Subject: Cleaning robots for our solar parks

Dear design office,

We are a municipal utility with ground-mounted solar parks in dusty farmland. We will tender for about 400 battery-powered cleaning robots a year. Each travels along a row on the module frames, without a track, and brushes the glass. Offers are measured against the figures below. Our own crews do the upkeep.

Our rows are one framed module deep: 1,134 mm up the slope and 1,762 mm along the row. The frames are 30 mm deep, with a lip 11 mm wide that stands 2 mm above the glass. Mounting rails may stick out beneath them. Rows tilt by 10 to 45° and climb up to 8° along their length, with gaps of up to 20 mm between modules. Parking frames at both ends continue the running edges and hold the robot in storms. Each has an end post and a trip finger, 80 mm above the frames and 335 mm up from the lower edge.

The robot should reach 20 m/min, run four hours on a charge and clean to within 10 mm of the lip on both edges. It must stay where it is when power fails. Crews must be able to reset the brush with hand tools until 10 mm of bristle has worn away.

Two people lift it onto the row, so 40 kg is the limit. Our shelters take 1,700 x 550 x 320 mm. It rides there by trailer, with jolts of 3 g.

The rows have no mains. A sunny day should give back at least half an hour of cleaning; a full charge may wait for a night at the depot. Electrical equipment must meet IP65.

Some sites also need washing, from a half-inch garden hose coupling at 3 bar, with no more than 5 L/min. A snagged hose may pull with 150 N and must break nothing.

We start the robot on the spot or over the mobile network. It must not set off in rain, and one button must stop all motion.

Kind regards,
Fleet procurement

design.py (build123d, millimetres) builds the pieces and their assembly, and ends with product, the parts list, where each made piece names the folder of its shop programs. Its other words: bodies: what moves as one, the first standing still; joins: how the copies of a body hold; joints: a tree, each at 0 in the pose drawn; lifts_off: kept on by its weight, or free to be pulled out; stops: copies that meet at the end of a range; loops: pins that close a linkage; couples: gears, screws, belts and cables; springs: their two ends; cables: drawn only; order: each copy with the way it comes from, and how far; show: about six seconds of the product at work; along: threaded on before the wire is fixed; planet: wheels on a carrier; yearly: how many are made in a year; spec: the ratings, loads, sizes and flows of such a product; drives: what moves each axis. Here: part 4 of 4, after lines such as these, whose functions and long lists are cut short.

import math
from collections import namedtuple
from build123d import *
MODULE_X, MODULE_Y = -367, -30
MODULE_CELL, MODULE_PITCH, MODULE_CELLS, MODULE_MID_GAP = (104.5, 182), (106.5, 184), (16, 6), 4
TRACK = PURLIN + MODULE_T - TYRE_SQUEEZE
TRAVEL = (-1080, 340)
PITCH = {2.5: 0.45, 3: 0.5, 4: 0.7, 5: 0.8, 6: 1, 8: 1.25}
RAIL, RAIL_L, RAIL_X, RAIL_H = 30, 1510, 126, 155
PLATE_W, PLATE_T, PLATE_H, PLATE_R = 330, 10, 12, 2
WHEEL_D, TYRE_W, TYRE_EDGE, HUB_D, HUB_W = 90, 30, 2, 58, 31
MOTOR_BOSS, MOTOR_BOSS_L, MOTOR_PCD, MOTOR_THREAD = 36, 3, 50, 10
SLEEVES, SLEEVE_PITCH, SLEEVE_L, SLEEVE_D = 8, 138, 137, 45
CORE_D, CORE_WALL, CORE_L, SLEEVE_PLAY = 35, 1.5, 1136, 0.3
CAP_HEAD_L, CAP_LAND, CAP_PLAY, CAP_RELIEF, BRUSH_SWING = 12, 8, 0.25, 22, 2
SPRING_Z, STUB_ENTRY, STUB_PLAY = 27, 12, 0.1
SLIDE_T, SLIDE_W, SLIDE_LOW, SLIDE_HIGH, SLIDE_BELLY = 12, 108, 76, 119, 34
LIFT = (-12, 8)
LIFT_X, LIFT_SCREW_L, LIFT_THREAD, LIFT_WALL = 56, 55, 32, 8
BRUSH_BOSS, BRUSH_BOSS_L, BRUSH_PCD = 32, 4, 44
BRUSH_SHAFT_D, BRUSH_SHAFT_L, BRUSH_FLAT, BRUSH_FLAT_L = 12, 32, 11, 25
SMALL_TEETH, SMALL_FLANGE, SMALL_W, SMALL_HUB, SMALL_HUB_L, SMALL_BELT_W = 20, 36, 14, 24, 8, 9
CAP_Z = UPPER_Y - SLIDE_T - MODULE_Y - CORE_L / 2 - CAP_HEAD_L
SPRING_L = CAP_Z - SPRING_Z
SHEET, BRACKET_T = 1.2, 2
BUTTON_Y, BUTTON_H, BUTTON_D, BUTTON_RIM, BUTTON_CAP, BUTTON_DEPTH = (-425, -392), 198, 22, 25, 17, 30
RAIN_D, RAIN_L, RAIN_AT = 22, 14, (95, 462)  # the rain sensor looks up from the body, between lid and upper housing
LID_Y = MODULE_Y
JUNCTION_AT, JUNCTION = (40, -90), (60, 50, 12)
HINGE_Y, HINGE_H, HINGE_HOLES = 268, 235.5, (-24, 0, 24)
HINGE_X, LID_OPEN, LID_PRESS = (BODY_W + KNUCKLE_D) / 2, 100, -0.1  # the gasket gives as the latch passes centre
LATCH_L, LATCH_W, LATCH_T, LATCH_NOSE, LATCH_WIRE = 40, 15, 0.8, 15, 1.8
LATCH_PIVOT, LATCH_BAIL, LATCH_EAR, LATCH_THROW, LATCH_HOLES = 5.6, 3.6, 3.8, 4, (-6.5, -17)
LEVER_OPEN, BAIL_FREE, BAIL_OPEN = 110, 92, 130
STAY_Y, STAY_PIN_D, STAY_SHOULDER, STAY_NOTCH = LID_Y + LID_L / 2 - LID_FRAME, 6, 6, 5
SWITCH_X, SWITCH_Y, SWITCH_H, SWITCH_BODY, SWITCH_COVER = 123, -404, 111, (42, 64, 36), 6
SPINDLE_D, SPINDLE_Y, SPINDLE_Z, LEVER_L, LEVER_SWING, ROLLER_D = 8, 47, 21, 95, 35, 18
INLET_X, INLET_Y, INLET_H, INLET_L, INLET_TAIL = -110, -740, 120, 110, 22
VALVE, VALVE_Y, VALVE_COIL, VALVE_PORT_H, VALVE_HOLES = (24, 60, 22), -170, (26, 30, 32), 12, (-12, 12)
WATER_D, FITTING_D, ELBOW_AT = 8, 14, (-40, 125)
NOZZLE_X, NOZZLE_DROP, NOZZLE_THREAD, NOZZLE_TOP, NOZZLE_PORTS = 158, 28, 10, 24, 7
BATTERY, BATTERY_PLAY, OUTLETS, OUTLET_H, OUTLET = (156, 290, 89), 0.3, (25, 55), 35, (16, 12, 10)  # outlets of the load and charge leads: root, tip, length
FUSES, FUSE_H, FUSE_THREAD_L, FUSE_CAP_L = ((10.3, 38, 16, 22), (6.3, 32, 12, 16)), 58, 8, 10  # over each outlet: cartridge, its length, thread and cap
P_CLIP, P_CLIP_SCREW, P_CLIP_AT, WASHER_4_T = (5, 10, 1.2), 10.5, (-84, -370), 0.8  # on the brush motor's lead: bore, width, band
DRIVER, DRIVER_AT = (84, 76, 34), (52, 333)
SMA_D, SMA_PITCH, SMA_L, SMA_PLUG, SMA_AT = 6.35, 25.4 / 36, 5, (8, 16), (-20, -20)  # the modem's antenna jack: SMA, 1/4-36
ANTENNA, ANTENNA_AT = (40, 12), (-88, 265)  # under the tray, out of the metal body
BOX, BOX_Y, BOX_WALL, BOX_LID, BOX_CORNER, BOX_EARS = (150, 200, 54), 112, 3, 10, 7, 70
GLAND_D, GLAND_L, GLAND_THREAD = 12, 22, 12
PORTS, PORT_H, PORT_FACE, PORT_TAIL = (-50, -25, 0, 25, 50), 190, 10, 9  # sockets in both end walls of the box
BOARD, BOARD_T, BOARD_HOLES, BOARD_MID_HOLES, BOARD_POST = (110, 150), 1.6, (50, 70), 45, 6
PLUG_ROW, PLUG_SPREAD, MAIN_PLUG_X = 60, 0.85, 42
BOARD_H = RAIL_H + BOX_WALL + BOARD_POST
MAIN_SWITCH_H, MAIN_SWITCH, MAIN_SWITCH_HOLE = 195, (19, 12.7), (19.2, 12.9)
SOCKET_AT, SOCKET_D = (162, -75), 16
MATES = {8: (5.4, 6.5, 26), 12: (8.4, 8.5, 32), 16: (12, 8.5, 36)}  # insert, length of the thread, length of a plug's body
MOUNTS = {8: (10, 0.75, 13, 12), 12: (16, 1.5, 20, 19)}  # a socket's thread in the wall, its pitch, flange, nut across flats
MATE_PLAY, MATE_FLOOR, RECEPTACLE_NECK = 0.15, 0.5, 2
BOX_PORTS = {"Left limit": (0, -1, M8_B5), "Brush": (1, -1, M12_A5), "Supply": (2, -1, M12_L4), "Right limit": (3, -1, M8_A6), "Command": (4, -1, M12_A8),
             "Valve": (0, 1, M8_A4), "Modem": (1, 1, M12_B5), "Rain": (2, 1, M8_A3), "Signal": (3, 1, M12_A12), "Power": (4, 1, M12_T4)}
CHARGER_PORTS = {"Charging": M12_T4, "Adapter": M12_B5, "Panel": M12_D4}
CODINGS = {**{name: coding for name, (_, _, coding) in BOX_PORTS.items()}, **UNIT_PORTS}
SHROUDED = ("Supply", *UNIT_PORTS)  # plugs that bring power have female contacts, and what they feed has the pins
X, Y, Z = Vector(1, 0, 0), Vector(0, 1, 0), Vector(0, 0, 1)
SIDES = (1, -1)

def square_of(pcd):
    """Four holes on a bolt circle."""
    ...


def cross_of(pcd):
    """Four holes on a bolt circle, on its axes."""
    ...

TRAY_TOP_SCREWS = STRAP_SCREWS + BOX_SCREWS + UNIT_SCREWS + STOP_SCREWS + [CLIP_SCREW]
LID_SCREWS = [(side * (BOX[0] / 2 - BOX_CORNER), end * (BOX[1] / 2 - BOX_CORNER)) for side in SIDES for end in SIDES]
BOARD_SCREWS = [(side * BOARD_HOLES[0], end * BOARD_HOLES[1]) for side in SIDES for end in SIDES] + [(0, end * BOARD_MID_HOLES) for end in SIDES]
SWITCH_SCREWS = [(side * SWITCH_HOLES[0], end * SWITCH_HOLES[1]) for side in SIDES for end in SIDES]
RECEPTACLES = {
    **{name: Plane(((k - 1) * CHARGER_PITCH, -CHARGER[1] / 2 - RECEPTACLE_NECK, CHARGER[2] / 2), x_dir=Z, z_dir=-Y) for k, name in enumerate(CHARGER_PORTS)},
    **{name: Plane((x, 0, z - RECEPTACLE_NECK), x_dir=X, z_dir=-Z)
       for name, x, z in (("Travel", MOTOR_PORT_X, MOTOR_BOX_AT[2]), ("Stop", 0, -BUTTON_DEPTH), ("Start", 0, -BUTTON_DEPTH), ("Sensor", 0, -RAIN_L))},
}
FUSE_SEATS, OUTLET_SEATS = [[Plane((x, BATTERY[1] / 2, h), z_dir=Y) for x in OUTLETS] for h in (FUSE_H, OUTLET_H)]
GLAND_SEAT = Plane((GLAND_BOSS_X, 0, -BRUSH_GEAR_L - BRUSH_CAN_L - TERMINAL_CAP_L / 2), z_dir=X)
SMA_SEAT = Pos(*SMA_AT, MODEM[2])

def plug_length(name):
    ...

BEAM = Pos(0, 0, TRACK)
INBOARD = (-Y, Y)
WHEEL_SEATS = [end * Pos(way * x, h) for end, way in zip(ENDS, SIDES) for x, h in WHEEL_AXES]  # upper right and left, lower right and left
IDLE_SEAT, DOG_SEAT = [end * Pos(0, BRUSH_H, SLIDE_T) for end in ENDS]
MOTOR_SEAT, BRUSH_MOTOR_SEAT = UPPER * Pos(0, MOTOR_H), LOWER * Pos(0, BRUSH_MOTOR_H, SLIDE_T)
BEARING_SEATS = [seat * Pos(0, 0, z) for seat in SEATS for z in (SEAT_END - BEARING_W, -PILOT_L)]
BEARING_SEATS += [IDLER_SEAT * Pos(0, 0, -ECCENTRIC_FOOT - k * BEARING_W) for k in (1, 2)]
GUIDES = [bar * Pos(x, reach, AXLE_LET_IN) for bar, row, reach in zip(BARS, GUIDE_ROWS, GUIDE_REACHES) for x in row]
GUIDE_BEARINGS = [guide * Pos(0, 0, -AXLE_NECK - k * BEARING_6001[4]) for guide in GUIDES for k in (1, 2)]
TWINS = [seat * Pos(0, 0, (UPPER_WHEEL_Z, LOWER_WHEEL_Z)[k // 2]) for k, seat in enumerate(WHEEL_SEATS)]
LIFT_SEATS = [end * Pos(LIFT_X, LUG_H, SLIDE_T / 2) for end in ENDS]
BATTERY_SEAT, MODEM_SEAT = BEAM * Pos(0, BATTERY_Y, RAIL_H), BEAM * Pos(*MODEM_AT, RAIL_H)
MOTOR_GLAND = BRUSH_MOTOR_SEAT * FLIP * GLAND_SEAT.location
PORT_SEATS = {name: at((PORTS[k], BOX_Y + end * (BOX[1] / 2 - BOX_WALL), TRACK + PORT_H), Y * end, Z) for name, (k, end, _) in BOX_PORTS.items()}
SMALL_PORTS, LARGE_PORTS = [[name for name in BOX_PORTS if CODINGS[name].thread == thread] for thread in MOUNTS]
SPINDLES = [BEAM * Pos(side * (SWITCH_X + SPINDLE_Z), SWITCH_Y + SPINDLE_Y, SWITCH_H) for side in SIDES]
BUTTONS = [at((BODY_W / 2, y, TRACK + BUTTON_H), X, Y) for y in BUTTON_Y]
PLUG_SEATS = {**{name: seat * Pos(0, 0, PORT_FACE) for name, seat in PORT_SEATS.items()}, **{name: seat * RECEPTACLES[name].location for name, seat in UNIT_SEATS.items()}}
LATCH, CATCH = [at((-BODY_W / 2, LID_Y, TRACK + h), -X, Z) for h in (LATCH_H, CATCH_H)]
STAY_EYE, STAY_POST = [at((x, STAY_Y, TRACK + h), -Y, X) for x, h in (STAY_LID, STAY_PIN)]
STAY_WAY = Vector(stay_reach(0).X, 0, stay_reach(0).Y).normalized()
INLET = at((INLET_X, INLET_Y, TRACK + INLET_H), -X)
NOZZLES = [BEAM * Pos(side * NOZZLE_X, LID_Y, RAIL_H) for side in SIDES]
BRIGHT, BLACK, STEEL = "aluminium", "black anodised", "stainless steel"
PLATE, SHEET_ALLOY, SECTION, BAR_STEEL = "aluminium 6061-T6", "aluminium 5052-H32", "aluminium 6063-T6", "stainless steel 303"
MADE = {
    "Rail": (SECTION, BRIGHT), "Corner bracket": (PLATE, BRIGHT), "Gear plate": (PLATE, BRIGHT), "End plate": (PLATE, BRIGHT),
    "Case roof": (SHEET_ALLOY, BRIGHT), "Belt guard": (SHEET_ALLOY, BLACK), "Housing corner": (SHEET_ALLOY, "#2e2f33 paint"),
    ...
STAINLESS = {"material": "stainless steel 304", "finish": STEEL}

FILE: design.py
# Screws that go into tapped aluminium or a clinch nut, and the set screws, are set with medium threadlocker
STANDARD = {
    "ISO4762 M4x35": ["Cross bolt"], "ISO4762 M6x45": ["Dog pin"], "ISO4762 M5x12": ["Travel motor screw"], "ISO4762 M5x14": ["Housing screw"],
    "ISO4762 M5x20": ["Lug screw", "Brush motor screw"], "ISO4762 M5x55": ["Case screw"], "ISO4762 M6x16": ["Corner rail screw"],
    "ISO4762 M6x18": ["Guide bar screw"], "ISO4762 M8x16": ["Axle screw"], "ISO4762 M8x25": ["Foot screw"],
    "ISO7089 M4": ["Clip washer"], "ISO7089 M5": ["Brush motor washer", "Shoulder washer"], "ISO7089 M8": ["Foot washer"],
    "ISO7380 M2.5x5": ["Latch screw"], "ISO7380 M2.5x8": ["Catch screw"], "ISO7380 M3x6": ["Board screw"], "ISO7380 M4x16": ["Box lid screw"],
    "ISO7380 M4x8": ["Strap screw", "Unit screw", "Hanger screw", "End housing screw", "Case roof screw", "Belt guard screw", "Valve screw", "Battery stop screw", "Clip screw"],
    "ISO7380 M4x10": ["Hood screw", "Hinge screw", "Stay block screw"], "ISO7380 M5x10": ["Limit switch screw", "Body screw"],
    "ISO7380 M6x8": ["Tray screw", "Bracket screw"], "ISO7380 M6x12": ["Inlet bracket screw"], "ISO7380 M6x16": ["Corner plate screw"],
    "ISO7380 M6x45": ["Idler screw"], "ISO10642 M6x12": ["Handle bar screw"],
    "ISO4026 M5x5": ["Set screw"], "ISO10511 M4": ["Cross bolt nut"], "ISO7040 M6": ["Lift screw nut", "Dog pin nut"], "ISO7040 M8": ["Foot nut"],
    "CLINCH M2.5": ["Latch clinch nut"], "CLINCH M4": ["Tray clinch nut", "Hanger clinch nut", "Body clinch nut", "Hinge clinch nut"],
    "CLINCH M5": ["Stay clinch nut", "Bracket clinch nut"], "NYLON M6": ["Stay washer"], "NYLON M8": ["Slide washer"],
    "GLAND M12": ["Switch gland", "Motor gland"],
}


def unit(name, material, finish, grams, *threads, **more):
    entry = {"bought": name, "material": material, "finish": finish, "grams": grams, **more}
    return {**entry, "threads": [thread for row in threads for thread in row]} if threads else entry


def tapped(d, starts, run, pitch=None, male=False):
    return [{"male": male, "d": d, "pitch": pitch or PITCH[d], "from": list(Vector(start)), "to": list(Vector(start) + run)} for start in starts]


def male(d, pitch, z, length):
    return tapped(d, [(0, 0, z)], Z * length, pitch, True)


def panel_nut(d, across, height, grams, pitch=1):
    return unit(f"thin panel nut M{d}x{pitch}, hexagon {across}, {height} thick, brass", "brass", "nickel", grams, tapped(d, [(0, 0, 0)], Z * height, pitch))


def mating_thread(name, plane, way, pins):
    thread = CODINGS[name].thread
    return tapped(thread, [plane.origin], plane.z_dir * way * (MATES[thread][1] + (0 if pins else MATE_FLOOR)), 1, pins)


def receptacle_thread(name):
    return mating_thread(name, RECEPTACLES[name], 1, True)


def socket_unit(name):
    coding, pins = CODINGS[name], name in SHROUDED
    return unit(f"circular connector M{coding.thread}, {coding.rating}, {'male' if pins else 'female'}, panel, rear mount, with wires, IP67", "PA6", "black plastic",
                SOCKET_GRAMS[coding.thread], male(*MOUNTS[coding.thread][:2], 0, PORT_FACE), mating_thread(name, Plane.XY.offset(PORT_FACE), 1 if pins else -1, pins))


def plug_unit(name):
    coding, pins = CODINGS[name], name not in SHROUDED
    return unit(f"circular cable plug M{coding.thread}, {coding.rating}, {'male' if pins else 'female'}, straight, moulded on its lead, IP67", "PA6", "black plastic",
                PLUG_GRAMS[coding.grip], mating_thread(name, Plane.XY, -1 if pins else 1, pins))


SOCKET_GRAMS, PLUG_GRAMS = {8: 4, 12: 8}, {10: 4, 15: 9, 18: 14, 20: 20}
TRAVEL_MOTOR = "brushless planetary gear motor 62 mm, 24 V, 120 W, 28:1, 88 rpm, 13 N m, Hall sensors, spring-applied holding brake, M16 hybrid receptacle, IP65"
BRUSH_MOTOR = "sealed planetary gear motor, 56 across, 24 V, 40 W, 230 rpm, 1.6 N m, terminal cap with O-ring and M12 gland thread, IP65"
PANEL = "framed solar panel 18 V 40 W, 904 x 370 x 20, frame drilled to order"
SOLAR_MODULE = "framed solar module 440 W, 1762 x 1134 x 30"
LIMIT_SWITCH = "limit switch with adjustable roller lever, 1 NC + 1 NO, 5 A, IP65"
HINGE = "butt hinge 66 x 36 x 1.2, stainless steel, 3 screws a leaf"
TOGGLE = "toggle latch 40 x 15, wire bail, 2 past centre, zinc steel, 200 N"
ENCLOSURE = "enclosure with flanges 200 x 150 x 64, polycarbonate, IP65"
STOP, START = [f"panel push button 22 mm, {action}, flush, 3 A, with O-ring and M8 receptacle, IP67" for action in ("latching", "momentary")]
CIRCLIP = unit("shaft circlip DIN 471 15 x 1, groove 14.3 x 1.1, stainless", "stainless spring steel 301", STEEL, 0.7, flexible=True)
HAMMER_NUT = unit("hammer nut for profile 30, slot 8, M6, steel", "mild steel", "zinc steel", 3.2, tapped(6, [(0, 0, 1.6)], Z * -5.8))
SPRING_PIN = unit("slotted spring pin ISO 8752 5 x 30, heavy duty, stainless", "stainless spring steel 301", STEEL, 2.8)
UNITS = {
    "Purlin": unit("strut channel 41 x 41 x 2.5, galvanised", "mild steel", "zinc steel", 4900, prop=True),
    "Module frame": unit(SOLAR_MODULE, "aluminium", BRIGHT, 2600),
    "Module edge seal": unit(SOLAR_MODULE, "silicone", "#d9dcdf rubber", 95, prop=True),
    "Module laminate": unit(SOLAR_MODULE, "glass", "#d9dcdf paint", 17800, prop=True),
    "Module cells": unit(SOLAR_MODULE, "glass", "#101116 paint", 100, prop=True),
    "Travel motor": unit(TRAVEL_MOTOR, "steel", "black paint", 2200, tapped(5, square_of(MOTOR_PCD), Z * -MOTOR_THREAD), receptacle_thread("Travel")),
    "Travel motor shaft": unit(TRAVEL_MOTOR, "steel", "bright steel", 110),
    "Brush motor": unit(BRUSH_MOTOR, "steel", "zinc steel", 1580, tapped(5, cross_of(BRUSH_PCD), Z * -MOTOR_THREAD), tapped(GLAND_D, [GLAND_SEAT.origin], X * -GLAND_THREAD, 1.5)),
    "Brush motor shaft": unit(BRUSH_MOTOR, "steel", "bright steel", 35),
    "Travel pulley": unit("timing pulley HTD 5M, 36 teeth, 25 mm belt, bore 15, keyway", "aluminium", BRIGHT, 180),
    "Brush pulley": unit("timing pulley HTD 5M, 20 teeth, 9 mm belt, bore 12", "aluminium", BRIGHT, 32,
                         tapped(5, [(SMALL_HUB / 2, 0, SMALL_W + SMALL_HUB_L / 2)], X * (BRUSH_SHAFT_D - SMALL_HUB) / 2)),
    "Travel belt": unit("timing belt round-tooth 5 mm, 25 wide, endless, 820 long, 164 teeth", "rubber", "black rubber", 70, flexible=True),
    "Brush belt": unit("timing belt round-tooth 5 mm, 9 wide, endless, 350 long, 70 teeth", "rubber", "black rubber", 11, flexible=True),
    "Brush sleeve": unit("roller brush segment 130 x 137, cross-drilled core for a 35 mm tube, soft nylon bristles", "nylon bristle", "black plastic", 120, flexible=True),
    **{f"{ring} ring {size}": {"bought": f"deep-groove ball bearing {size}-2RS C3", "material": "steel", "finish": "bright steel"} for size in (6002, 6001) for ring in ("Inner", "Outer")},
    "Lip seal": unit("rotary shaft seal 20 x 28 x 4, type G, nbr", "rubber NBR", "black rubber", 2),
    "Guide seal": unit("rotary shaft seal 17 x 24 x 5, type AS, nbr", "rubber NBR", "black rubber", 2),
    "Stub circlip": CIRCLIP, "Pulley circlip": CIRCLIP, "Idler circlip": CIRCLIP,
    "Axle circlip": unit("shaft circlip DIN 471 12 x 1, groove 11.5 x 1.1, stainless", "stainless spring steel 301", STEEL, 0.5, flexible=True),
    "Hub circlip": unit("bore circlip DIN 472 28 x 1.2, groove 29.4 x 1.3, stainless", "stainless spring steel 301", STEEL, 1.8, flexible=True),
    "Roller circlip": unit("bore circlip DIN 472 32 x 1.2, groove 33.7 x 1.3, stainless", "stainless spring steel 301", STEEL, 2.3, flexible=True),
    "Wheel key": unit("parallel key DIN6885 A 5 x 5 x 56, stainless steel", "stainless steel 316", STEEL, 10.8),
    "Pulley key": unit("parallel key DIN6885 A 5 x 5 x 25, steel C45", "steel C45", "bright steel", 4.7),
    "Stub pin": SPRING_PIN, "Frame pin": SPRING_PIN,
    "Plug pin": unit("slotted spring pin ISO 8752 5 x 35, heavy duty, stainless", "stainless spring steel 301", STEEL, 3.2),
    "Sleeve pin": unit("slotted spring pin ISO 8752 5 x 45, heavy duty, stainless", "stainless spring steel 301", STEEL, 4.1),
    "Wave spring": unit("crest-to-crest wave spring 8.4 x 16, 4 free, 40 N at 2.4, stainless", "stainless spring steel 301", STEEL, 0.6),
    "Lift screw": unit("adjusting screw M6 x 55, socket head, threaded to the head, polyamide locking coat, stainless", "stainless steel 304", STEEL, 13, male(6, 1, 0, -LIFT_SCREW_L)),
    "Slide screw": unit("shoulder screw 8 x 16, M6, ISO 7379, 12.9, zinc flake", "alloy steel 12.9", "zinc steel", 13.5, male(6, 1, 0, -11)),
    "Stay screw": unit("shoulder screw 6 x 6, M5, 12.9, zinc flake", "alloy steel 12.9", "zinc steel", 5, male(5, 0.8, 0, -8)),
    "Lower hammer nut": HAMMER_NUT, "Upper hammer nut": HAMMER_NUT,
    "Grommet": unit("rubber grommet for a 30 mm hole, 30 x 24, 1.2 mm panel", "rubber EPDM", "black rubber", 3),
    "Key hole plug": unit("blind grommet for a 10 mm hole, 1.2 mm panel, flat head", "rubber EPDM", "#2e2f33 rubber", 0.5),
    "Edge trim": unit("clip-on edge trim for 1 to 1.5 mm sheet, 216 long, EPDM", "rubber EPDM", "black rubber", 5),
    "Battery": unit("LiFePO4 battery 25.6 V 31.25 Ah, with protection board and thermistor, 30 A, load and charge leads each behind a sealed fuse holder, IP65", "ABS", "#1d3f8f plastic", 6250,
                    *[tapped(thread, [seat.origin], Y * (-FUSE_THREAD_L - 2), 1) for seat, (_, _, thread, _) in zip(FUSE_SEATS, FUSES)]),
    "Main fuse": unit("cartridge fuse 10 x 38, 30 A, DC rated, in a screw cap with O-ring, IP67", "PA6", "black plastic", 14, male(FUSES[0][2], 1, 0, -FUSE_THREAD_L)),
    "Charge fuse": unit("cartridge fuse 6.3 x 32, 7.5 A, DC rated, in a screw cap with O-ring, IP67", "PA6", "black plastic", 6, male(FUSES[1][2], 1, 0, -FUSE_THREAD_L)),
    "Cable clip": unit("nylon P-clip 5 mm, 10 wide, M4, black", "PA6", "black plastic", 0.6),
    "Strap pad": unit("self-adhesive foam pad 25 x 25 x 4, closed-cell EPDM, 40 kPa", "foam", "black rubber", 0.4),
    "Charge controller": unit("potted boost solar charge controller 18 V in, 29.2 V 5 A out, with mains charger input, three M12 receptacles, IP67", "aluminium", BLACK, 200,
                              *map(receptacle_thread, CHARGER_PORTS)),
    "Motor driver": unit("potted brushless motor driver 24 V 15 A, Hall inputs, holding brake output, IP67", "aluminium", BLACK, 300),
    "Modem": unit("cellular, WiFi and remote control modem, RS-485, 9 to 36 V 2 W, SMA jack, IP67", "ABS", "black plastic", 90, tapped(SMA_D, [SMA_SEAT.position], Z * SMA_L, SMA_PITCH, True)),
    "Antenna plug": unit("SMA plug, crimped on its coaxial lead, IP67", "brass", "nickel", 3, tapped(SMA_D, [(0, 0, 0)], Z * (SMA_L + MATE_FLOOR), SMA_PITCH)),
    "Antenna": unit("puck antenna 40 x 12 for cellular, WiFi and 433 MHz, stud M14x1, IP67", "ABS", "black plastic", 30, male(FITTING_D, 1, 0, -ANTENNA[1])),
    "Main switch": unit("sealed snap-in rocker switch, cut-out 19.2 x 12.9, 6 A, IP65", "PA6", "black plastic", 4),
    "Socket cap": unit("dust cap for a 16 mm panel socket, EPDM", "rubber EPDM", "black rubber", 1),
    "Control box": unit(ENCLOSURE, "PC", "light grey plastic", 260, tapped(3, [(*hole, BOX_WALL + BOARD_POST) for hole in BOARD_SCREWS], Z * -BOARD_POST),
                        tapped(4, [(*hole, BOX[2]) for hole in LID_SCREWS], Z * -10)),
    **{f"{name} socket": socket_unit(name) for name in BOX_PORTS}, **{f"{name} plug": plug_unit(name) for name in CODINGS},
    **{name: panel_nut(thread, across, 3, grams, pitch) for name, grams, (thread, pitch, _, across) in (("Small socket nut", 1.2, MOUNTS[8]), ("Box socket nut", 2.8, MOUNTS[12]))},
    "Control box lid": unit(ENCLOSURE, "PC", "light grey plastic", 125),
    "Charge socket": unit("sealed 16 mm panel socket, 2 pins, 7 A, with O-ring and potted lead, IP67", "zinc", "nickel", 9, male(SOCKET_D, 1, 0, 11.5)),
    "Socket nut": panel_nut(SOCKET_D, 19, 2.5, 2.4), "Nozzle nut": panel_nut(NOZZLE_THREAD, 14, 3, 2.3), "Button nut": panel_nut(BUTTON_D, 25, 3, 4),
    "Fitting nut": panel_nut(FITTING_D, 17, 2.5, 2), "Antenna nut": panel_nut(FITTING_D, 17, 2.5, 2),
    "Limit switch": unit(LIMIT_SWITCH, "zinc", "#8b8e90 paint", 170, tapped(5, SWITCH_SCREWS, Z * 10), tapped(GLAND_D, [(0, -SWITCH_BODY[1] / 2, SPINDLE_Z)], Y * GLAND_THREAD, 1.5)),
    "Limit switch cover": unit(LIMIT_SWITCH, "PA6", "#b5a898 plastic", 15),
    "Feeler lever": unit(LIMIT_SWITCH, "stainless steel 304", STEEL, 45), "Feeler roller": unit(LIMIT_SWITCH, "PA6", "black plastic", 3),
    "Stop button": unit(STOP, "stainless steel 304", STEEL, 29, male(BUTTON_D, 1, 0, -16), receptacle_thread("Stop")), "Stop button cap": unit(STOP, "stainless steel 304", "#c8402c paint", 5),
    "Start button": unit(START, "stainless steel 304", STEEL, 29, male(BUTTON_D, 1, 0, -16), receptacle_thread("Start")), "Start button cap": unit(START, "stainless steel 304", "blackened steel", 5),
    "Rain sensor": unit("rain sensor M14x1, 24 V, with O-ring and M8 receptacle, IP67", "stainless steel 304", "#eeeeec plastic", 18, male(FITTING_D, 1, 0, -RAIN_L), receptacle_thread("Sensor")),
    "Lid gasket": unit("self-adhesive foam tape 12 x 3, soft semi-closed-cell EPDM, 10 kPa", "foam", "black rubber", 14),
    "Panel frame": unit(PANEL, "aluminium", BRIGHT, 700),

    "Panel laminate": unit(PANEL, "glass", "#e6e7e8 paint", 2500), "Panel cells": unit(PANEL, "glass", "#1b1a1c paint", 45),
    "Panel edge seal": unit(PANEL, "silicone", "#e6e7e8 rubber", 40), "Panel ribbon": unit(PANEL, "copper", "tin", 1.5), "Junction box": unit(PANEL, "ABS", "black plastic", 40),
    "Hinge body leaf": unit(HINGE, "stainless steel 304", STEEL, 16), "Hinge lid leaf": unit(HINGE, "stainless steel 304", STEEL, 12),
    "Latch base": unit(TOGGLE, "zinc steel", "zinc steel", 1.8), "Latch lever": unit(TOGGLE, "zinc steel", "zinc steel", 2.5), "Latch bail": unit(TOGGLE, "zinc steel", "zinc steel", 1),
    "Latch catch": unit("catch plate for toggle latch 40, 15 wide, zinc steel, 250 N", "zinc steel", "zinc steel", 1.3),
    "Nozzle": unit("flat fan nozzle, 155 degrees, M10x1, with twin push-in head for 8 mm tube, 2 L/min at 3 bar", "brass", "brass", 45, male(NOZZLE_THREAD, 1, 0, -12)),
    "Port plug": unit("blanking plug for 8 mm push-in fittings", "PA6", "black plastic", 1),
    "Water valve": unit("solenoid water valve 2/2, closed at rest, 24 V 5 W, 8 bar, push-in ports for 8 mm tube, IP65", "PA6", "black plastic", 110,
                        tapped(4, [(0, y) for y in VALVE_HOLES], Z * 8)),
    "Water inlet": unit("bulkhead hose stem M14x1 with push-in tail for 8 mm tube", "stainless steel 304", STEEL, 90, male(FITTING_D, 1, 0, -INLET_TAIL)),
    "Hose coupling": unit("garden hose quick coupling 1/2 inch", "ABS", "#f07818 plastic", 20),
    "Water elbow": unit("push-in bulkhead elbow M14x1 for 8 mm tube", "acetal (POM)", "#1f3f94 plastic", 9, male(FITTING_D, 1, -SHEET, 15)),
}


def copies(name, *numbers):
    """Copies by number; a pair is a run from its first to its last."""
    runs = [number if isinstance(number, tuple) else (number, number) for number in numbers or (1,)]
    return [f"{name}-{k}" for first, last in runs for k in range(first, last + 1)]


def each(names, *numbers):
    return [copy for name in names for copy in copies(name, *numbers)]


def block(name, index, size):
    """The copies that belong to one of several like groups."""
    return copies(name, (index * size + 1, (index + 1) * size))


def put(names, way=None, travel=30):
    return {"put": names} if way is None else {"put": names, "from": list(way), "travel": travel}


def fit(name, steps, way, travel):
    """Built aside, then put in."""
    return [{"group": name, "steps": steps}, put([f"@{name}"], way, travel)]


def bearing(size, number):
    return each([f"Inner ring {size}", f"Outer ring {size}"], number)


def wheel(hub, tyre, way):
    return [put([hub]), put([tyre], way, 40)]


STUBS = each(["Drive stub", "Idle stub"], (1, 2)) + each(["Spring stub", "Dog stub"])
HOUSINGS = each(["End housing", "Lower end housing"])


def cartridge_steps(k, inboard):
    """The bearings are pressed on their stub by the inner rings and into their housing by the outer ones, each pair with its spacer."""
    steps = [put([STUBS[k]]), put(bearing(6002, 2 * k + 1), -inboard, 70), put(copies("Inner spacer", k + 1), -inboard, 70),
             put(copies("Bearing spacer", k + 1), -inboard, 70), put(bearing(6002, 2 * k + 2), -inboard, 70)]
    if k > 1:
        steps.append(put(copies("Stub circlip", k - 1), -inboard, 50))
    steps += [put(copies("Bearing housing", k + 1), inboard, 135), put(copies("Lip seal", k + 1), inboard, 110)]
    return fit(f"cartridge {k + 1}", steps, inboard, 70) + [put(block("Housing screw", k, 4), inboard, 140)]


def running_wheel_steps(k, inboard):
    steps = cartridge_steps(k, inboard) + [put(copies("Wheel key", k + 1), Z.cross(inboard), 10)]
    for number in (2 * k + 1, 2 * k + 2):
        steps += fit(f"wheel {number}", wheel(f"Wheel hub-{number}", f"Tyre-{number}", inboard), inboard, 100)
    return steps


def long_shaft_steps(k):
    """The shaft comes with both collars on it, and they are slid out over the stubs."""
    steps = [put(copies("Long shaft", k + 1), -Z, 60), {"put": copies("Shaft collar", k + 1, k + 3), "along": f"Long shaft-{k + 1}"}]
    for number, way in ((k, X), (k + 2, -X)):
        steps += [put(block("Cross bolt", number, 2), way, 38), put(block("Cross bolt nut", number, 2), -way, 12)]
    return steps


def guide_steps(end):
    """The bar with its wheels."""
    steps = [put(copies(("Upper guide bar", "Lower guide bar")[end]))]
    for k in range(4 * end + 1, 4 * end + 5):
        unit_steps = wheel(f"Guide hub-{k}", f"Guide tyre-{k}", Z) + [
            put(bearing(6001, 2 * k - 1), -Z), put(bearing(6001, 2 * k), -Z), put(copies("Hub circlip", k), -Z),
            put(copies("Guide axle", k), Z, 40), put(copies("Axle circlip", k), -Z), put(copies("Guide seal", k), Z)]
        steps += fit(f"guide wheel {k}", unit_steps, -Z, 50) + [put(copies("Axle screw", k), Z)]
    return fit(f"guide bar {end + 1}", steps, -Z, 50) + [put(block("Guide bar screw", end, 3), -Z, 50)]


def slide_steps(end, steps):
    inboard = INBOARD[end]
    return [{"group": f"slide {end + 1}", "steps": steps}, {"put": [f"@slide {end + 1}"], "path": [list(inboard * 35), list(Z * -220)]},
            *[put(block(name, end, 3), inboard) for name in ("Slide washer", "Wave spring", "Slide screw")]]


def lift_steps(end):
    inboard = INBOARD[end]
    return [put(copies("Screw lug", end + 1), inboard), put(block("Lug screw", end, 2), inboard),
            put(copies("Lift screw nut", end + 1), inboard), put(copies("Lift screw", end + 1), Z, 60)]


def socket_steps(ports, nut):
    """Each socket from inside the box, and its nut from outside."""
    return [put(piece, Y * BOX_PORTS[name][1] * way, 30) for k, name in enumerate(ports) for piece, way in ((copies(f"{name} socket"), -1), (copies(nut, k + 1), 1))]


def plug_steps(*names):
    return [put(copies(f"{name} plug"), Plane(PLUG_SEATS[name]).z_dir, 12) for name in names]


def switch_steps(k, outward):
    return fit(f"limit switch {k + 1}", [
        put(each(["Limit switch", "Limit switch cover", "Feeler lever", "Feeler roller"], k + 1)), put(copies("Switch gland", k + 1), -Y),
        put(copies("Switch hanger", k + 1), -outward), put(block("Limit switch screw", k, 4), -outward, 12)], -Z, 60)


def handle_steps(k):
    grip = [put(copies("Handle tube", k + 1)), put(copies("Handle foot", 2 * k + 1), X), put(copies("Handle foot", 2 * k + 2), -X)]
    return fit(f"handle {k + 1}", grip, Z, 70)


BRUSH = [
    put(copies("Brush tube")), *[put(copies("Brush sleeve", k), Y, CORE_L) for k in range(1, SLEEVES + 1)], put(copies("Sleeve pin", (1, SLEEVES)), X, 90),
    put(copies("Drive plug"), -Y, 50), put(copies("Idle plug"), Y, 50), put(copies("Plug pin", (1, 2)), X, 40),
]
TRAY = [
    put(copies("Tray")), put(copies("Tray clinch nut", (1, len(TRAY_TOP_SCREWS))), -Z), put(copies("Hanger clinch nut", (1, 4)), Z), put(copies("Stay clinch nut"), Y), put(copies("Grommet"), Y),
    put(copies("Nozzle", (1, 2)), Z, 40), put(copies("Nozzle nut", (1, 2)), -Z), put(copies("Port plug"), Z), put(copies("Charge socket"), Z), put(copies("Socket nut"), -Z),
    put(copies("Socket cap"), -Z), put(copies("Antenna"), -Z), put(copies("Antenna nut"), Z), put(copies("Edge trim"), Z),
    put(copies("Water valve"), Z), put(copies("Valve screw", (1, 2)), -Z),
]
CONTROL_BOX = [
    put(copies("Control box")), *socket_steps(LARGE_PORTS, "Box socket nut"), *socket_steps(SMALL_PORTS, "Small socket nut"),
    put(copies("Control board"), Z, 60), put(copies("Board screw", (1, 6)), Z, 60),
    put(copies("Main switch"), X), put(copies("Control box lid"), Z), put(copies("Box lid screw", (1, 4)), Z),
]
FRAME = [
    put(copies("Rail", (1, 2))), put(copies("Lower hammer nut", (1, 18)), -Y, RAIL_L), put(copies("Upper hammer nut", (1, 8)), -Y, RAIL_L),
    *fit("gear plate", [put(copies("Gear plate")), put(each(["Travel motor", "Travel motor shaft"]), -Y, 60), put(copies("Travel motor screw", (1, 4)), Y),
                        put(copies("Frame pin", (1, 2)), Z)], -Z, 90),
    *fit("end plate", [put(copies("End plate")), put(copies("Frame pin", (3, 4)), Z)], -Z, 40),
    put(copies("Corner bracket", (1, 4)), -Z), *[put(block("Corner plate screw", end, 4), inboard) for end, inboard in enumerate(INBOARD)], put(copies("Corner rail screw", (1, 8)), -Z),
    *fit("tray", TRAY, -Z, 230), put(copies("Frame pin", (5, 6)), -Z), put(copies("Tray screw", (1, 8)), -Z),
    put(copies("Body bracket", (1, 4)), Z), put(copies("Bracket clinch nut", (1, 4)), -X, 10), put(copies("Bracket clinch nut", (5, 8)), X, 10), put(copies("Bracket screw", (1, 4)), Z),
]
CARRIAGE = [
    *slide_steps(0, [put(copies("Idle slide")), *cartridge_steps(4, -Y), put(copies("Brush spring"), -Y), put(copies("Stub pin"), X, 40)]),
    *slide_steps(1, [put(copies("Drive slide")), *cartridge_steps(5, Y), put(each(["Brush motor", "Brush motor shaft"]), Y, 50), put(copies("Motor gland"), -X),
                     put(copies("Brush motor washer", (1, 4)), -Y), put(copies("Brush motor screw", (1, 4)), -Y),
                     *[step for k in (1, 2) for step in fit(f"brush pulley {k}", [put(copies("Brush pulley", k)), put(copies("Set screw", k), -X, 15)], -Y, 30)]]),
    {"put": copies("Hood"), "path": [[0, 0, -6], [PLATE_W, 0, 0]]},
    *[{"put": block("Hood screw", end, 2), "path": [list(inboard * 60), [PLATE_W, 0, 0]]} for end, inboard in enumerate(INBOARD)], *lift_steps(0), *lift_steps(1),
    {"put": copies("Brush belt"), "in_place": "wound"}, put(copies("Belt guard"), -Y), put(copies("Belt guard screw", (1, 2)), -Y),
]
BELT_CASE = [put(copies("Case cover")), put(copies("Case post", (1, 2)), -Y, 40), put(copies("Case roof"), Z, 90), put(copies("Case roof screw", (1, 2)), Z)]
RUNNING_GEAR = [
    *[step for k in range(len(TWINS)) for step in running_wheel_steps(k, INBOARD[k // 2])], *long_shaft_steps(0), *long_shaft_steps(1),
    put(copies("Pulley spacer", (1, 2)), Y, 50), put(copies("Pulley key", (1, 3)), X, 10), put(copies("Travel pulley", (1, 3)), Y, 40), put(copies("Pulley circlip", (1, 3)), Y),
    {"put": copies("Travel belt"), "in_place": "wound"},
    *fit("idler", [put(copies("Idler roller")), put(bearing(6002, 13), Y), put(bearing(6002, 14), Y), put(copies("Roller circlip"), Y),
                   put(copies("Eccentric"), -Y, 40), put(copies("Idler circlip"), Y)], Y, 40),
    put(copies("Idler screw"), Y, 45), *fit("belt case", BELT_CASE, Y, 150), put(copies("Case screw", (1, 4)), Y, 50), *guide_steps(0), *guide_steps(1),
]
BRUSH_PULL = (Y * -(STUB_ENTRY + 1)).rotate(Axis.X, BRUSH_SWING)
BRUSH_FITTING = [
    {"group": "brush", "steps": BRUSH},
    {"put": ["@brush"], "turn": {"at": list((IDLE_SEAT * Pos(0, 0, CAP_Z + CAP_LAND / 2)).position), "axis": list(X), "angle": BRUSH_SWING}, "path": [list(BRUSH_PULL), list(Z * -160)]},
    put(copies("Dog pin"), -X, 48), put(copies("Dog pin nut"), X, 15),
]
# Driver and modem have short leads, and are plugged in before they are screwed down
ELECTRICS = [
    *[put(copies(name), Z, 80) for name in ("Cable clip", "Clip washer", "Clip screw")],
    put(copies("Battery"), Z, 90), put(copies("Battery stop"), Y), put(copies("Battery stop screw", (1, 2)), Z, 80),
    *[step for k in (0, 1) for step in fit(f"strap {k + 1}", [put(copies("Battery strap", k + 1)), put(block("Strap pad", k, 2), -Z, 90)], Z, 90)],
    put(copies("Strap screw", (1, 4)), Z, 80),
    put(each(["Charge controller", "Motor driver", "Modem"]), Z, 90), *fit("control box", CONTROL_BOX, Z, 90), put(copies("Unit screw", (1, 6)), Z, 80),
    *plug_steps("Charging", "Adapter", "Travel", *BOX_PORTS), put(copies("Unit screw", (7, 10)), Z, 80), put(copies("Antenna plug"), Z),
]
BODY = [
    put(copies("Body")), put(copies("Body clinch nut", (1, 4)), -Z, 10), put(copies("Body clinch nut", (5, 8)) + copies("Hinge clinch nut", (1, 6)), -X, 10),
    put(copies("Body clinch nut", (9, 12)) + copies("Latch clinch nut", (1, 2)), X, 10),
    put(each(["Stop button", "Stop button cap", "Start button", "Start button cap"]), X, 45), put(copies("Button nut", (1, 2)), -X, 45),
    put(copies("Rain sensor"), Z), put(copies("Fitting nut", 3), -Z), put(copies("Lid gasket"), Z), put(copies("Edge trim", 2), -X),
]
PANEL_COPIES = each(["Panel frame", "Panel edge seal", "Panel laminate", "Junction box"]) + copies("Panel cells", (1, 2)) + copies("Panel ribbon", (1, 4))
LID_STEPS = [
    put(PANEL_COPIES), put(copies("Catch strip"), X), put(copies("Latch catch"), -X), put(copies("Catch screw", (1, 2)), -X),
    put(copies("Hinge strip", (1, 2)), -X), put(each(["Hinge body leaf", "Hinge lid leaf"], (1, 2)), X), put(copies("Hinge screw", (7, 12)), X),
    put(copies("Stay block"), -Y), put(copies("Stay block screw", (1, 2)), Y), put(copies("Shoulder washer"), -Y),
    put(copies("Stay washer"), -Y), put(copies("Lid stay"), -Y), put(copies("Stay washer", 3), -Y), put(copies("Stay screw"), -Y),
]
ROBOT = [
    *FRAME, *CARRIAGE, *switch_steps(0, X), *switch_steps(1, -X), put(copies("Hanger screw", (1, 4)), -Z, 12), *RUNNING_GEAR, *BRUSH_FITTING,
    *ELECTRICS, *fit("body", BODY, Z, 100), put(copies("Body screw", (1, 4)), X), put(copies("Body screw", (5, 8)), -X),
    *plug_steps("Stop", "Start", "Sensor"), put(each(["Main fuse", "Charge fuse"]), Y, 45), *plug_steps("Panel"),
    put(copies("Shoulder washer", 2), -Y, 15), put(copies("Stay washer", 2), -Y, 15), *fit("lid", LID_STEPS, Z, 80), put(copies("Hinge screw", (1, 6)), X),
    *[{"put": [copy], "path": [[0, -15, 0], [RAIL_X, 0, 0], [0, 400, 0]]} for copy in ("Stay washer-4", "Stay screw-2")],
    {"put": each(["Latch base", "Latch lever", "Latch bail"]), "path": [[0, 0, 2 * LATCH_WIRE], [-30, 0, 0]]}, put(copies("Latch screw", (1, 2)), -X, 5),
    put(copies("Inlet bracket"), -Z), put(copies("Inlet bracket screw", (1, 2)), -Z, 15), put(copies("Water inlet"), -X), put(copies("Fitting nut"), X), put(copies("Hose coupling"), -X),
    put(copies("Handle bar", (1, 2)), Z), put(copies("Handle bar screw", (1, 4)), Z), *handle_steps(0), *handle_steps(1),
    put(copies("Foot washer", (1, 4)), Z, 80), put(copies("Foot screw", (1, 4)), Z, 80),
    *[{"put": block("Foot nut", k, 2), "path": [[0, 0, -20], [0, end * 40, 0]]} for k, end in enumerate(SIDES)],
    *fit("upper housing", [put(copies("End housing")), put(copies("Housing corner", (1, 2)), -Z, 160)], Z, 190),
    *fit("lower housing", [put(copies("Lower end housing")), put(copies("Housing corner", (3, 4)), -Z, 160), put(copies("Water elbow"), Y, 40), put(copies("Fitting nut", 2), -Y)], Z, 190),
    put(copies("Key hole plug", (1, 2)), Z),
    put(copies("End housing screw", (1, 4)), Z), put(copies("End housing screw", (5, 8)), X), put(copies("End housing screw", (9, 12)), -X),
]
MODULE_COPIES = each(["Module frame", "Module edge seal", "Module laminate"]) + copies("Module cells", (1, MODULE_CELLS[1]))
ORDER = [put(copies("Purlin", (1, 2))), put(MODULE_COPIES, Z), *fit("robot", ROBOT, Z, 60)]


def placed(steps):
    return [copy for step in steps for copy in (placed(step["steps"]) if "group" in step else step["put"]) if not copy.startswith("@")]


def wheel_shaft(k):
    """Both twin wheels of one side, with all that turns with them."""
    return (each(["Drive stub", "Idle stub", "Stub circlip", "Long shaft", "Pulley spacer", "Pulley key", "Travel pulley", "Pulley circlip"], k)
            + each(["Wheel key", "Shaft collar", "Inner spacer"], k, k + 2)
            + each(["Wheel hub", "Tyre", "Inner ring 6002", "Cross bolt", "Cross bolt nut"], (2 * k - 1, 2 * k), (2 * k + 3, 2 * k + 4)))


MOVING = {
    "right wheels": wheel_shaft(1), "left wheels": wheel_shaft(2),
    "travel motor": copies("Travel motor shaft") + each(["Pulley key", "Travel pulley", "Pulley circlip"], 3),
    "idler": each(["Idler roller", "Roller circlip"]) + copies("Outer ring 6002", (13, 14)),
    **{f"guide wheel {k + 1}": each(["Guide hub", "Guide tyre", "Guide seal", "Hub circlip"], k + 1) + block("Outer ring 6001", k, 2) for k in range(len(GUIDES))},
    "carriage": (each(["Idle slide", "Drive slide", "Hood", "Brush motor", "Motor gland", "Brush belt"]) + each(["Hood screw", "Brush motor screw", "Brush motor washer"], (1, 4))
                 + each(["Bearing housing", "Bearing spacer", "Lip seal"], (5, 6)) + copies("Outer ring 6002", (9, 12)) + copies("Housing screw", (17, 24))),
    "brush": (placed(BRUSH) + each(["Dog stub", "Dog pin", "Dog pin nut", "Brush spring", "Brush pulley", "Set screw"])
              + copies("Stub circlip", 4) + copies("Inner spacer", 6) + copies("Inner ring 6002", (11, 12))),
    "spring stub": each(["Spring stub", "Stub pin"]) + copies("Stub circlip", 3) + copies("Inner spacer", 5) + copies("Inner ring 6002", (9, 10)),
    "brush motor": copies("Brush motor shaft") + each(["Brush pulley", "Set screw"], 2),
    "upper lift screw": each(["Lift screw", "Lift screw nut"], 1), "lower lift screw": each(["Lift screw", "Lift screw nut"], 2),
    "lid": (PANEL_COPIES + each(["Latch catch", "Catch strip", "Stay block", "Shoulder washer", "Stay screw"]) + copies("Stay washer", 1, 3)
            + each(["Catch screw", "Hinge lid leaf", "Hinge strip", "Stay block screw"], (1, 2)) + copies("Hinge screw", (7, 12))),
    "stay": copies("Lid stay"), "latch lever": copies("Latch lever"), "latch bail": copies("Latch bail"),
    "right feeler": each(["Feeler lever", "Feeler roller"], 1), "left feeler": each(["Feeler lever", "Feeler roller"], 2),
    "stop button": copies("Stop button cap"), "start button": copies("Start button cap"),
}
CHASSIS = [copy for copy in placed(ROBOT) if not any(copy in body for body in MOVING.values())]


def joins(kind, firsts, seconds):
    """Each of the firsts to its share of the seconds."""
    return [[first, seconds[k * len(seconds) // len(firsts)], kind] for k, first in enumerate(firsts)]


def hinge(name, on, place, axis, **more):
    return {"name": name, "type": "hinge", "on": on, "moves": name, "at": list(place.position), "axis": list(axis), **more}


def cable(d, finish, *points):
    """Through (x, y, height) points of the chassis, or of the body named after them."""
    spots = [Vector(point[0], point[1], TRACK + point[2]) for point in points]
    runs = [(b - a).normalized() for a, b in zip(spots, spots[1:])]
    ways = [(a + b).normalized() for a, b in zip(runs[:1] + runs, runs + runs[-1:])]
    return {"d": d, "finish": finish, "through": [[(*point, "chassis")[3], list(spot), list(way)] for point, spot, way in zip(points, spots, ways)]}


def along(seat, *runs):
    """(x, y, height) points on a seat's axis."""
    return [tuple((seat * Pos(0, 0, run)).position - Z * TRACK) for run in runs]


def from_plug(name):
    return along(PLUG_SEATS[name], plug_length(name), plug_length(name) + 5)


def to_plug(name):
    return from_plug(name)[::-1]


def socket_wires(name):
    """From a socket in the wall of the control box to its plug on the board."""
    k, end, _ = BOX_PORTS[name]
    return cable(6.5 if name in ("Brush", "Supply", "Power") else 3, BLACK_CABLE, *along(PORT_SEATS[name], -PORT_TAIL, -PORT_TAIL - 10),
                 (PORTS[k] * PLUG_SPREAD, BOX_Y + end * PLUG_ROW, BOARD_H + 10))


def switch_cable(name, side):
    gland_x, gland_y = side * (SWITCH_X + SPINDLE_Z), SWITCH_Y - SWITCH_BODY[1] / 2
    return cable(4, BLACK_CABLE, *from_plug(name), (PORTS[BOX_PORTS[name][0]] + side * 7, -44, 191), (side * 80, -88, 195), (side * 100, -135, 190), (side * 100, -190, 188),
                 (side * 100, -390, 188), (side * 100, -440, 187), (side * 98, -470, 168),
                 (side * 104, -486, 135), (gland_x - side * 12, -488, SWITCH_H), (gland_x, gland_y - GLAND_L - 8, SWITCH_H), (gland_x, gland_y + 8, SWITCH_H))


def button_cable(name, y, side):
    """One leg of the Y-lead from the box to both buttons."""
    x = 94 + 4 * side
    return cable(4, BLACK_CABLE, *[(u + 2 * side, v, h) for u, v, h in from_plug("Command")], (56 + 3 * side, -52, 194), (x - 16, -88, 204), (x, -135, 204), (x, -190, 200),
                 (x, y + 60, BUTTON_H), (x, y + 22, BUTTON_H), (x + 6, y + 6, BUTTON_H), *to_plug(name))


ROLL = math.pi * WHEEL_D / 360
BLACK_CABLE, BLUE_TUBE = "black rubber", "#1f3f94 plastic"
DRIVER_FACE, NOZZLE_H = DRIVER_AT[1] - DRIVER[1] / 2, RAIL_H + NOZZLE_TOP
LOAD_LEAD, CHARGE_LEAD = [along(BATTERY_SEAT * seat.location, OUTLET[2], OUTLET[2] + 5) for seat in OUTLET_SEATS]
THROUGH_CLIP = [(P_CLIP_AT[0], P_CLIP_AT[1] + run, RAIL_H + P_CLIP[0] / 2 + P_CLIP[2]) for run in (12, 5, -5, -12)]
VALVE_IN, VALVE_OUT = [[(-NOZZLE_X, VALVE_Y + end * (VALVE[1] / 2 + run), RAIL_H + VALVE_PORT_H) for run in (-12, 10)][::end] for end in (-1, 1)]

product = {
    "name": "Solar panel cleaning robot",
    "yearly": 400,
    "pieces": {
        **{name: {"folder": name.lower().replace(" ", "_"), "material": material, "finish": finish} for name, (material, finish) in MADE.items()},
        **{name: {"folder": name.lower().replace(" ", "_"), "material": PLATE, "finish": BRIGHT, "threads": tapped(6, [(LIFT_X, SLIDE_HIGH, SLIDE_T / 2)], Y * -LIFT_THREAD)}
           for name in ("Idle slide", "Drive slide")},
        **{name: {"bought": size, **(STAINLESS if size.startswith("ISO") else {})} for size, names in STANDARD.items() for name in names},
        **UNITS,
    },
    "bodies": {"module": MODULE_COPIES, "chassis": CHASSIS, **MOVING},
    "joins": [
        *joins("rests", copies("Module frame") * 2, copies("Purlin", (1, 2))),
        *joins("overmould", each(["Tyre", "Guide tyre"], (1, 8)), each(["Wheel hub", "Guide hub"], (1, 8))),
        *joins("press", copies("Outer ring 6002", (1, 14)), copies("Bearing housing", (1, 6)) + copies("Idler roller")),
        *joins("press", copies("Inner ring 6002", (1, 12)), STUBS),
        *joins("press", copies("Outer ring 6001", (1, 16)), copies("Guide hub", (1, 8))),
        *joins("press", copies("Lip seal", (1, 6)), copies("Bearing housing", (1, 6))),
        *joins("press", copies("Guide seal", (1, 8)), copies("Guide hub", (1, 8))),
        *joins("press", copies("Frame pin", (1, 6)), copies("Gear plate", 1, 1) + copies("End plate", 1, 1) + copies("Rail", (1, 2))),
        *joins("snap", copies("Pulley circlip", 3, (1, 2)) + copies("Stub circlip", (1, 4)) + copies("Idler circlip"), copies("Travel motor shaft") + STUBS + copies("Eccentric")),
        *joins("snap", copies("Axle circlip", (1, 8)), copies("Guide axle", (1, 8))),
        *joins("snap", copies("Hub circlip", (1, 8)) + copies("Roller circlip"), copies("Guide hub", (1, 8)) + copies("Idler roller")),
        *joins("press", copies("Sleeve pin", (1, SLEEVES)) + copies("Plug pin", (1, 2)), copies("Brush tube")),
        *joins("press", copies("Sleeve pin", (1, SLEEVES)), copies("Brush sleeve", (1, SLEEVES))),
        *joins("glue", copies("Lift screw nut", (1, 2)), copies("Lift screw", (1, 2))),
        *joins("weld", copies("Housing corner", (1, 4)), HOUSINGS), *joins("snap", copies("Key hole plug", (1, 2)), HOUSINGS),
        *joins("press", copies("Plug pin", (1, 2)) + copies("Stub pin"), each(["Drive plug", "Idle plug", "Spring stub"])),
        *joins("press", copies("Tray clinch nut", (1, len(TRAY_TOP_SCREWS))) + copies("Hanger clinch nut", (1, 4)) + copies("Stay clinch nut"), copies("Tray")),
        *joins("press", copies("Bracket clinch nut", (1, 8)), copies("Body bracket", 1, 3, 2, 4)),
        *joins("press", copies("Body clinch nut", (1, 12)) + copies("Hinge clinch nut", (1, 6)) + copies("Latch clinch nut", (1, 2)), copies("Body")),
        *joins("glue", copies("Strap pad", (1, 4)), copies("Battery strap", (1, 2))),
        ["Panel edge seal-1", "Panel frame-1", "glue"], *joins("glue", each(["Panel edge seal", "Junction box"]) + copies("Panel cells", (1, 2)), copies("Panel laminate")),
        *joins("glue", copies("Panel ribbon", (1, 4)), copies("Panel cells", (1, 2))),
        ["Lid gasket-1", "Body-1", "glue"], ["Grommet-1", "Tray-1", "snap"], ["Main switch-1", "Control box-1", "snap"],
        ["Edge trim-1", "Tray-1", "clamp"], ["Edge trim-2", "Body-1", "clamp"], ["Socket cap-1", "Charge socket-1", "press"],
        # A push-in collet holds the plug, and the coupling latches on its stem; neither catch is drawn
        ["Port plug-1", "Nozzle-1", "press"], ["Hose coupling-1", "Water inlet-1", "press"],
    ],
    "joints": [
        # The robot runs the length of its row, between the site's parking and return frames, whose fingers trip the limit switches and whose posts stop it
        {"name": "travel", "type": "slide", "on": "module", "moves": "chassis", "at": [0, MODULE_Y, TRACK], "axis": [1, 0, 0], "range": list(TRAVEL), "lifts_off": True},
        hinge("right wheels", "chassis", WHEEL_SEATS[0], Y), hinge("left wheels", "chassis", WHEEL_SEATS[1], Y),
        hinge("travel motor", "chassis", MOTOR_SEAT, Y), hinge("idler", "chassis", BEARING_SEATS[-2], Y),
        *[hinge(f"guide wheel {k + 1}", "chassis", place, Z) for k, place in enumerate(GUIDE_BEARINGS[::2])],
        {"name": "brush height", "type": "slide", "on": "chassis", "moves": "carriage", "at": list(IDLE_SEAT.position), "axis": [0, 0, 1], "range": list(LIFT)},
        hinge("upper lift screw", "chassis", LIFT_SEATS[0], Z, holds_by=["Lift screw-1", "Idle slide-1"]), hinge("lower lift screw", "chassis", LIFT_SEATS[1], Z),
        hinge("brush", "carriage", DOG_SEAT, Y), hinge("spring stub", "carriage", IDLE_SEAT, Y), hinge("brush motor", "carriage", BRUSH_MOTOR_SEAT, Y),
        hinge("latch lever", "chassis", LATCH * Pos(0, 0, LATCH_PIVOT), Y, range=[0, LEVER_OPEN], after={"latch bail": BAIL_OPEN}, holds_by="hand"),
        hinge("latch bail", "latch lever", LATCH * Pos(-LATCH_THROW, 0, LATCH_BAIL), -Y, slack=True),
        # The latch's throw draws the lid down on its gasket, and the stay's notch holds it open; between the two a hand holds it
        hinge("lid", "chassis", BEAM * Pos(HINGE_X, LID_Y, HINGE_H), Y, range=[LID_PRESS, LID_OPEN], after={"latch lever": LEVER_OPEN, "latch bail": BAIL_OPEN}, holds_by="hand"),
        hinge("stay", "lid", STAY_EYE, Y),
        *[hinge(f"{side} feeler", "chassis", place, Z, range=[-LEVER_SWING, LEVER_SWING]) for side, place in zip(("right", "left"), SPINDLES)],
        *[{"name": name, "type": "slide", "on": "chassis", "moves": name, "at": list(place.position), "axis": [-1, 0, 0], "range": [0, 3]}
          for name, place in zip(("stop button", "start button"), BUTTONS)],
    ],
    "springs": [{"copy": "Brush spring-1", "from": ["spring stub", list((IDLE_SEAT * Pos(0, 0, SPRING_Z)).position)],
                 "to": ["brush", list((IDLE_SEAT * Pos(0, 0, SPRING_Z + SPRING_L)).position)]}],
    "stops": [{"joint": "lid", "at": LID_OPEN, "between": ["Lid stay-1", "Stay screw-2"]},
              *[{"joint": "brush height", "at": end, "between": ["Idle slide-1", "Slide screw-1"]} for end in LIFT]],
    "loops": [{"between": ["stay", "chassis"], "type": "slot", "at": list(STAY_POST.position), "axis": [0, 1, 0], "along": list(STAY_WAY)}],
    "couples": [
        {"follows": "right wheels", "drive": "travel motor", "between": ["Travel pulley-1", "Travel pulley-3"], "belt": "Travel belt-1"},
        {"follows": "left wheels", "drive": "travel motor", "between": ["Travel pulley-2", "Travel pulley-3"], "belt": "Travel belt-1"},
        {"follows": "idler", "drive": "travel motor", "between": ["Idler roller-1", "Travel pulley-3"], "belt": "Travel belt-1", "crossed": True},
        {"follows": "travel", "drive": "right wheels", "ratio": ROLL, "between": ["Module frame-1", "Tyre-1"], "friction": True, "planet": True},
        # The upper guide wheels drive nothing: they idle on the frame's edge
        *[{"follows": f"guide wheel {k}", "drive": "travel", "ratio": -1 / ROLL, "between": [f"Guide tyre-{k}", "Module frame-1"], "friction": True, "planet": True} for k in range(1, 5)],
        {"follows": "brush", "drive": "brush motor", "between": ["Brush pulley-1", "Brush pulley-2"], "belt": "Brush belt-1"},
        {"follows": "spring stub", "drive": "brush", "ratio": 1, "between": ["Stub pin-1", "Idle plug-1"]},
        # Nothing ties the two lift screws: they are turned by hand in turn, a turn at a time
        {"follows": "brush height", "drive": "upper lift screw", "ratio": -PITCH[6] / 360, "between": ["Idle slide-1", "Lift screw-1"]},
        {"follows": "lower lift screw", "drive": "brush height", "ratio": -360 / PITCH[6], "between": ["Lift screw-2", "Drive slide-1"]},
    ],
    "drives": [{"joint": "travel motor", "by": ["Travel motor-1", "Travel motor shaft-1"], "rated": 13, "peak": 24, "speed": 528, "brake": True},
               {"joint": "brush motor", "by": ["Brush motor-1", "Brush motor shaft-1"], "rated": 1.6, "peak": 3.2, "speed": 1380}],
    # Supply rails; both of the battery's leads are dead until its fuses are screwed in
    #   25.6 V, 21 A at the peak: from the 30 A fuse in the battery to the 25 A fuse F1 on the control board; 2.5 mm2 cores, two contacts a pole
    #     The battery's plug is female and coded L; the box has pins at this port alone
    #   25.6 V, 1 A: through the 2 A fuse F2 and the main switch; converter, modem and rain sensor, and behind the stop button the relay coils, precharge and valve
    #   25.6 V, 20 A at the peak: through the 30 A relay K1, whose coil runs through the stop button; feeds both drives
    #     The controller reads this rail: it must be dead before a start, and is charged through 47 ohms before K1 closes; if it stays up after a stop, both drives are braked
    #   5 V, 0.5 A: step-down converter on the control board; microcontroller, RS-485 and inputs
    #   29.2 V, 5 A: charge controller to the battery, from the 18 V 40 W panel or the charge socket; 0.75 mm2 cores and a 7.5 A fuse in the battery
    #     Each of the three leads has a plug of its own coding at the controller, with two contacts a pole
    # Loads and inputs
    #   travel motor, 8 A, held to 15 A, its Hall sensors and its brake, 0.3 A: brushless driver, one 10-core cable that plugs in at the motor; without power the brake is on
    #   driver: a power cable, coded T, with two contacts a pole, and a signal cable from the board
    #   brush motor, 2.5 A, held to 5 A: 5 A fuse F3, transistor Q2 with shunt, and relay K2, which reverses it at rest with the travel
    #     Its 0.75 mm2 lead has two contacts a pole, and a loop for the carriage between the motor's gland and the clip on the tray
    #   water valve, 0.2 A, open only while the robot washes: transistor Q4, 2-core cable
    #   limit switches (normally closed), start button, rain sensor: one input and one cable each; stop button: relay coil; the buttons share a Y-lead
    #   modem, 0.1 A: 25.6 V and RS-485 in one 4-core cable; its antenna on a coaxial lead with an SMA plug
    # At full speed against 97 N, with the brush at its rating and the valve open, the robot draws 5.9 A: 5.3 hours on 31.25 Ah
    # Buttons and rain sensor unplug where the body lifts off, and the water tubes where the lower housing does
    "cables": [
        *map(socket_wires, BOX_PORTS),

        cable(9, BLACK_CABLE, *LOAD_LEAD, (22, -105, 192), (3, -60, 192), *to_plug("Supply")),
        cable(5.5, BLACK_CABLE, *CHARGE_LEAD, (50, -111, 185), (38, -101, 176), (24, -99, 170), *to_plug("Charging")),
        cable(5.5, BLACK_CABLE, (*SOCKET_AT, RAIL_H + 12), (*SOCKET_AT, RAIL_H + 18), (155, -75, 190), (136, -75, 197), (108, -74, 191), (70, -72, 174), (30, -72, 169), *to_plug("Adapter")),
        cable(4, BLACK_CABLE, (JUNCTION_AT[0] + JUNCTION[0] / 2, JUNCTION_AT[1], 245, "lid"), (125, JUNCTION_AT[1], 245, "lid"), (150, -115, 243, "lid"), (148, -170, 222),
              (118, -170, 210), (106, -115, 214), (100, -66, 204), (88, -47, 182), (60, -45, 171), (30, -45, 169), *to_plug("Panel")),
        cable(P_CLIP[0], BLACK_CABLE, *from_plug("Brush"), (-32, -50, 191), (-66, -90, 191), (-84, -135, 186), (-84, -200, 172), (-84, -325, 165), *THROUGH_CLIP,
              (-84, -402, 168), (-84, -428, 192), (-86, -452, 203), (-84, -476, 198), (-72, -490, 188, "carriage"),
              *[(*point, "carriage") for point in along(MOTOR_GLAND, GLAND_L + 6, GLAND_L, -GLAND_THREAD)]),
        switch_cable("Left limit", -1), switch_cable("Right limit", 1), button_cable("Stop", BUTTON_Y[0], -1), button_cable("Start", BUTTON_Y[1], 1),
        cable(4, BLACK_CABLE, *from_plug("Valve"), (-56, 268, 190), (-78, 283, 191), (-99, 274, 196), (-104, 245, 204), (-102, 190, 206), (-100, 0, 206), (-104, -110, 205),
              (-106, -142, 201), (-113, VALVE_Y + 9, 197), (-128, VALVE_Y + 1, 195), (VALVE_COIL[0] / 2 - NOZZLE_X, VALVE_Y, 195)),
        cable(4, BLACK_CABLE, *from_plug("Modem"), (-31, 275, 182), (-37, DRIVER_FACE - 5, 174), (-38, DRIVER_FACE, 173)),
        cable(3, BLACK_CABLE, *from_plug("Rain"), (4, 290, 196), (48, 350, 197), (67, 380, 193), (68, STAY_Y, 186), (74, 425, 174), (88, 448, 166), (94, 459, 172), *to_plug("Sensor")),
        cable(3, BLACK_CABLE, *along(MODEM_SEAT * SMA_SEAT, SMA_PLUG[1], SMA_PLUG[1] + 5), (-81, 306, 215), (-84, 289, 222), (-87, 272, 215), (*ANTENNA_AT, 196),
              (*ANTENNA_AT, RAIL_H + ANTENNA[1] - SHEET)),
        cable(4, BLACK_CABLE, *from_plug("Signal"), (25, 280, 178), (26, DRIVER_FACE, 174)),
        cable(9, BLACK_CABLE, *from_plug("Power"), (51, 280, 180), (52, DRIVER_FACE, 176)),
        cable(7, BLACK_CABLE, (58, DRIVER_AT[1] + DRIVER[1] / 2, 177), (58, 385, 177), (57, STAY_Y, 179), (50, 432, 188), *to_plug("Travel")),
        *[cable(3, "red plastic", (BOX[0] / 2 - 20, BOX_Y + side * 3.5, MAIN_SWITCH_H), (46, BOX_Y + side * 3.5, 192), (MAIN_PLUG_X, BOX_Y + side * 1.5, BOARD_H + 8)) for side in SIDES],
        cable(WATER_D, BLUE_TUBE, (INLET_X + INLET_TAIL - 8, INLET_Y, INLET_H), (-68, INLET_Y, INLET_H), (ELBOW_AT[0], -714, ELBOW_AT[1]), (ELBOW_AT[0], -700, ELBOW_AT[1])),
        cable(WATER_D, BLUE_TUBE, (ELBOW_AT[0], -681, ELBOW_AT[1] + 12), (ELBOW_AT[0], -681, 175), (-50, -640, 212), (-80, -540, 218), (-NOZZLE_X, -420, 212),
              (-NOZZLE_X, -300, 180), *VALVE_IN),
        cable(WATER_D, BLUE_TUBE, *VALVE_OUT, (-NOZZLE_X, -100, 188), (-NOZZLE_X, -66, 212), (-NOZZLE_X, LID_Y - NOZZLE_PORTS, NOZZLE_H + 6), (-NOZZLE_X, LID_Y - NOZZLE_PORTS, NOZZLE_H - 12)),
        cable(WATER_D, BLUE_TUBE, *[(side * x, LID_Y + NOZZLE_PORTS, h) for side, order in ((-1, 1), (1, -1))
                                    for x, h in ((NOZZLE_X, NOZZLE_H - 12), (NOZZLE_X, NOZZLE_H + 14), (NOZZLE_X - 14, 218), (NOZZLE_X - 45, 226), (NOZZLE_X / 2, 226))[::order]]),
    ],
    "order": ORDER,
    "show": [{"move": {"travel motor": -1300, "brush motor": 3400}, "seconds": 2.5, "steady": True},
             {"move": {"travel motor": 0, "brush motor": 0}, "seconds": 2.5, "steady": True},
             {"move": {"lid": LID_PRESS}, "seconds": 0.1}, {"move": {"latch lever": LEVER_OPEN, "latch bail": BAIL_FREE}, "seconds": 0.3},
             {"move": {"latch bail": BAIL_OPEN}, "seconds": 0.2}, {"move": {"lid": LID_OPEN}, "seconds": 1.2}],
    # IP65 is that of each electrical unit in its own case; the body only keeps off rain, and is open below
    "spec": {"grams": 37000, "volts": 25.6, "watts": 160, "ip": 65, "run_hours": 4,
             "flows": [{"of": "water", "bar": 3, "in": list((INLET * Pos(0, 0, INLET_L - 5)).position), "out": list((nozzle * Pos(0, 0, 5 - NOZZLE_DROP)).position), "bore": 1.5} for nozzle in NOZZLES],
             "work": [{"drive": "travel motor", "by": "motor", "out": "travel", "travel": 280, "newtons": 97, "rated": 13000}],
             "loads": [{"on": "Handle tube-1", "newtons": 350, "way": [0, 0, 1]}, {"on": "Upper guide bar-1", "newtons": 277, "way": [0, 1, 0]},
                       *[{"on": "Battery-1", "newtons": 185, "way": [0, end, 0]} for end in SIDES],  # a jolt of 3 g along the beam
                       {"on": "Water inlet-1", "newtons": 150, "way": [0, 0, -1], "at": list((INLET * Pos(0, 0, INLET_L)).position)}]},
}
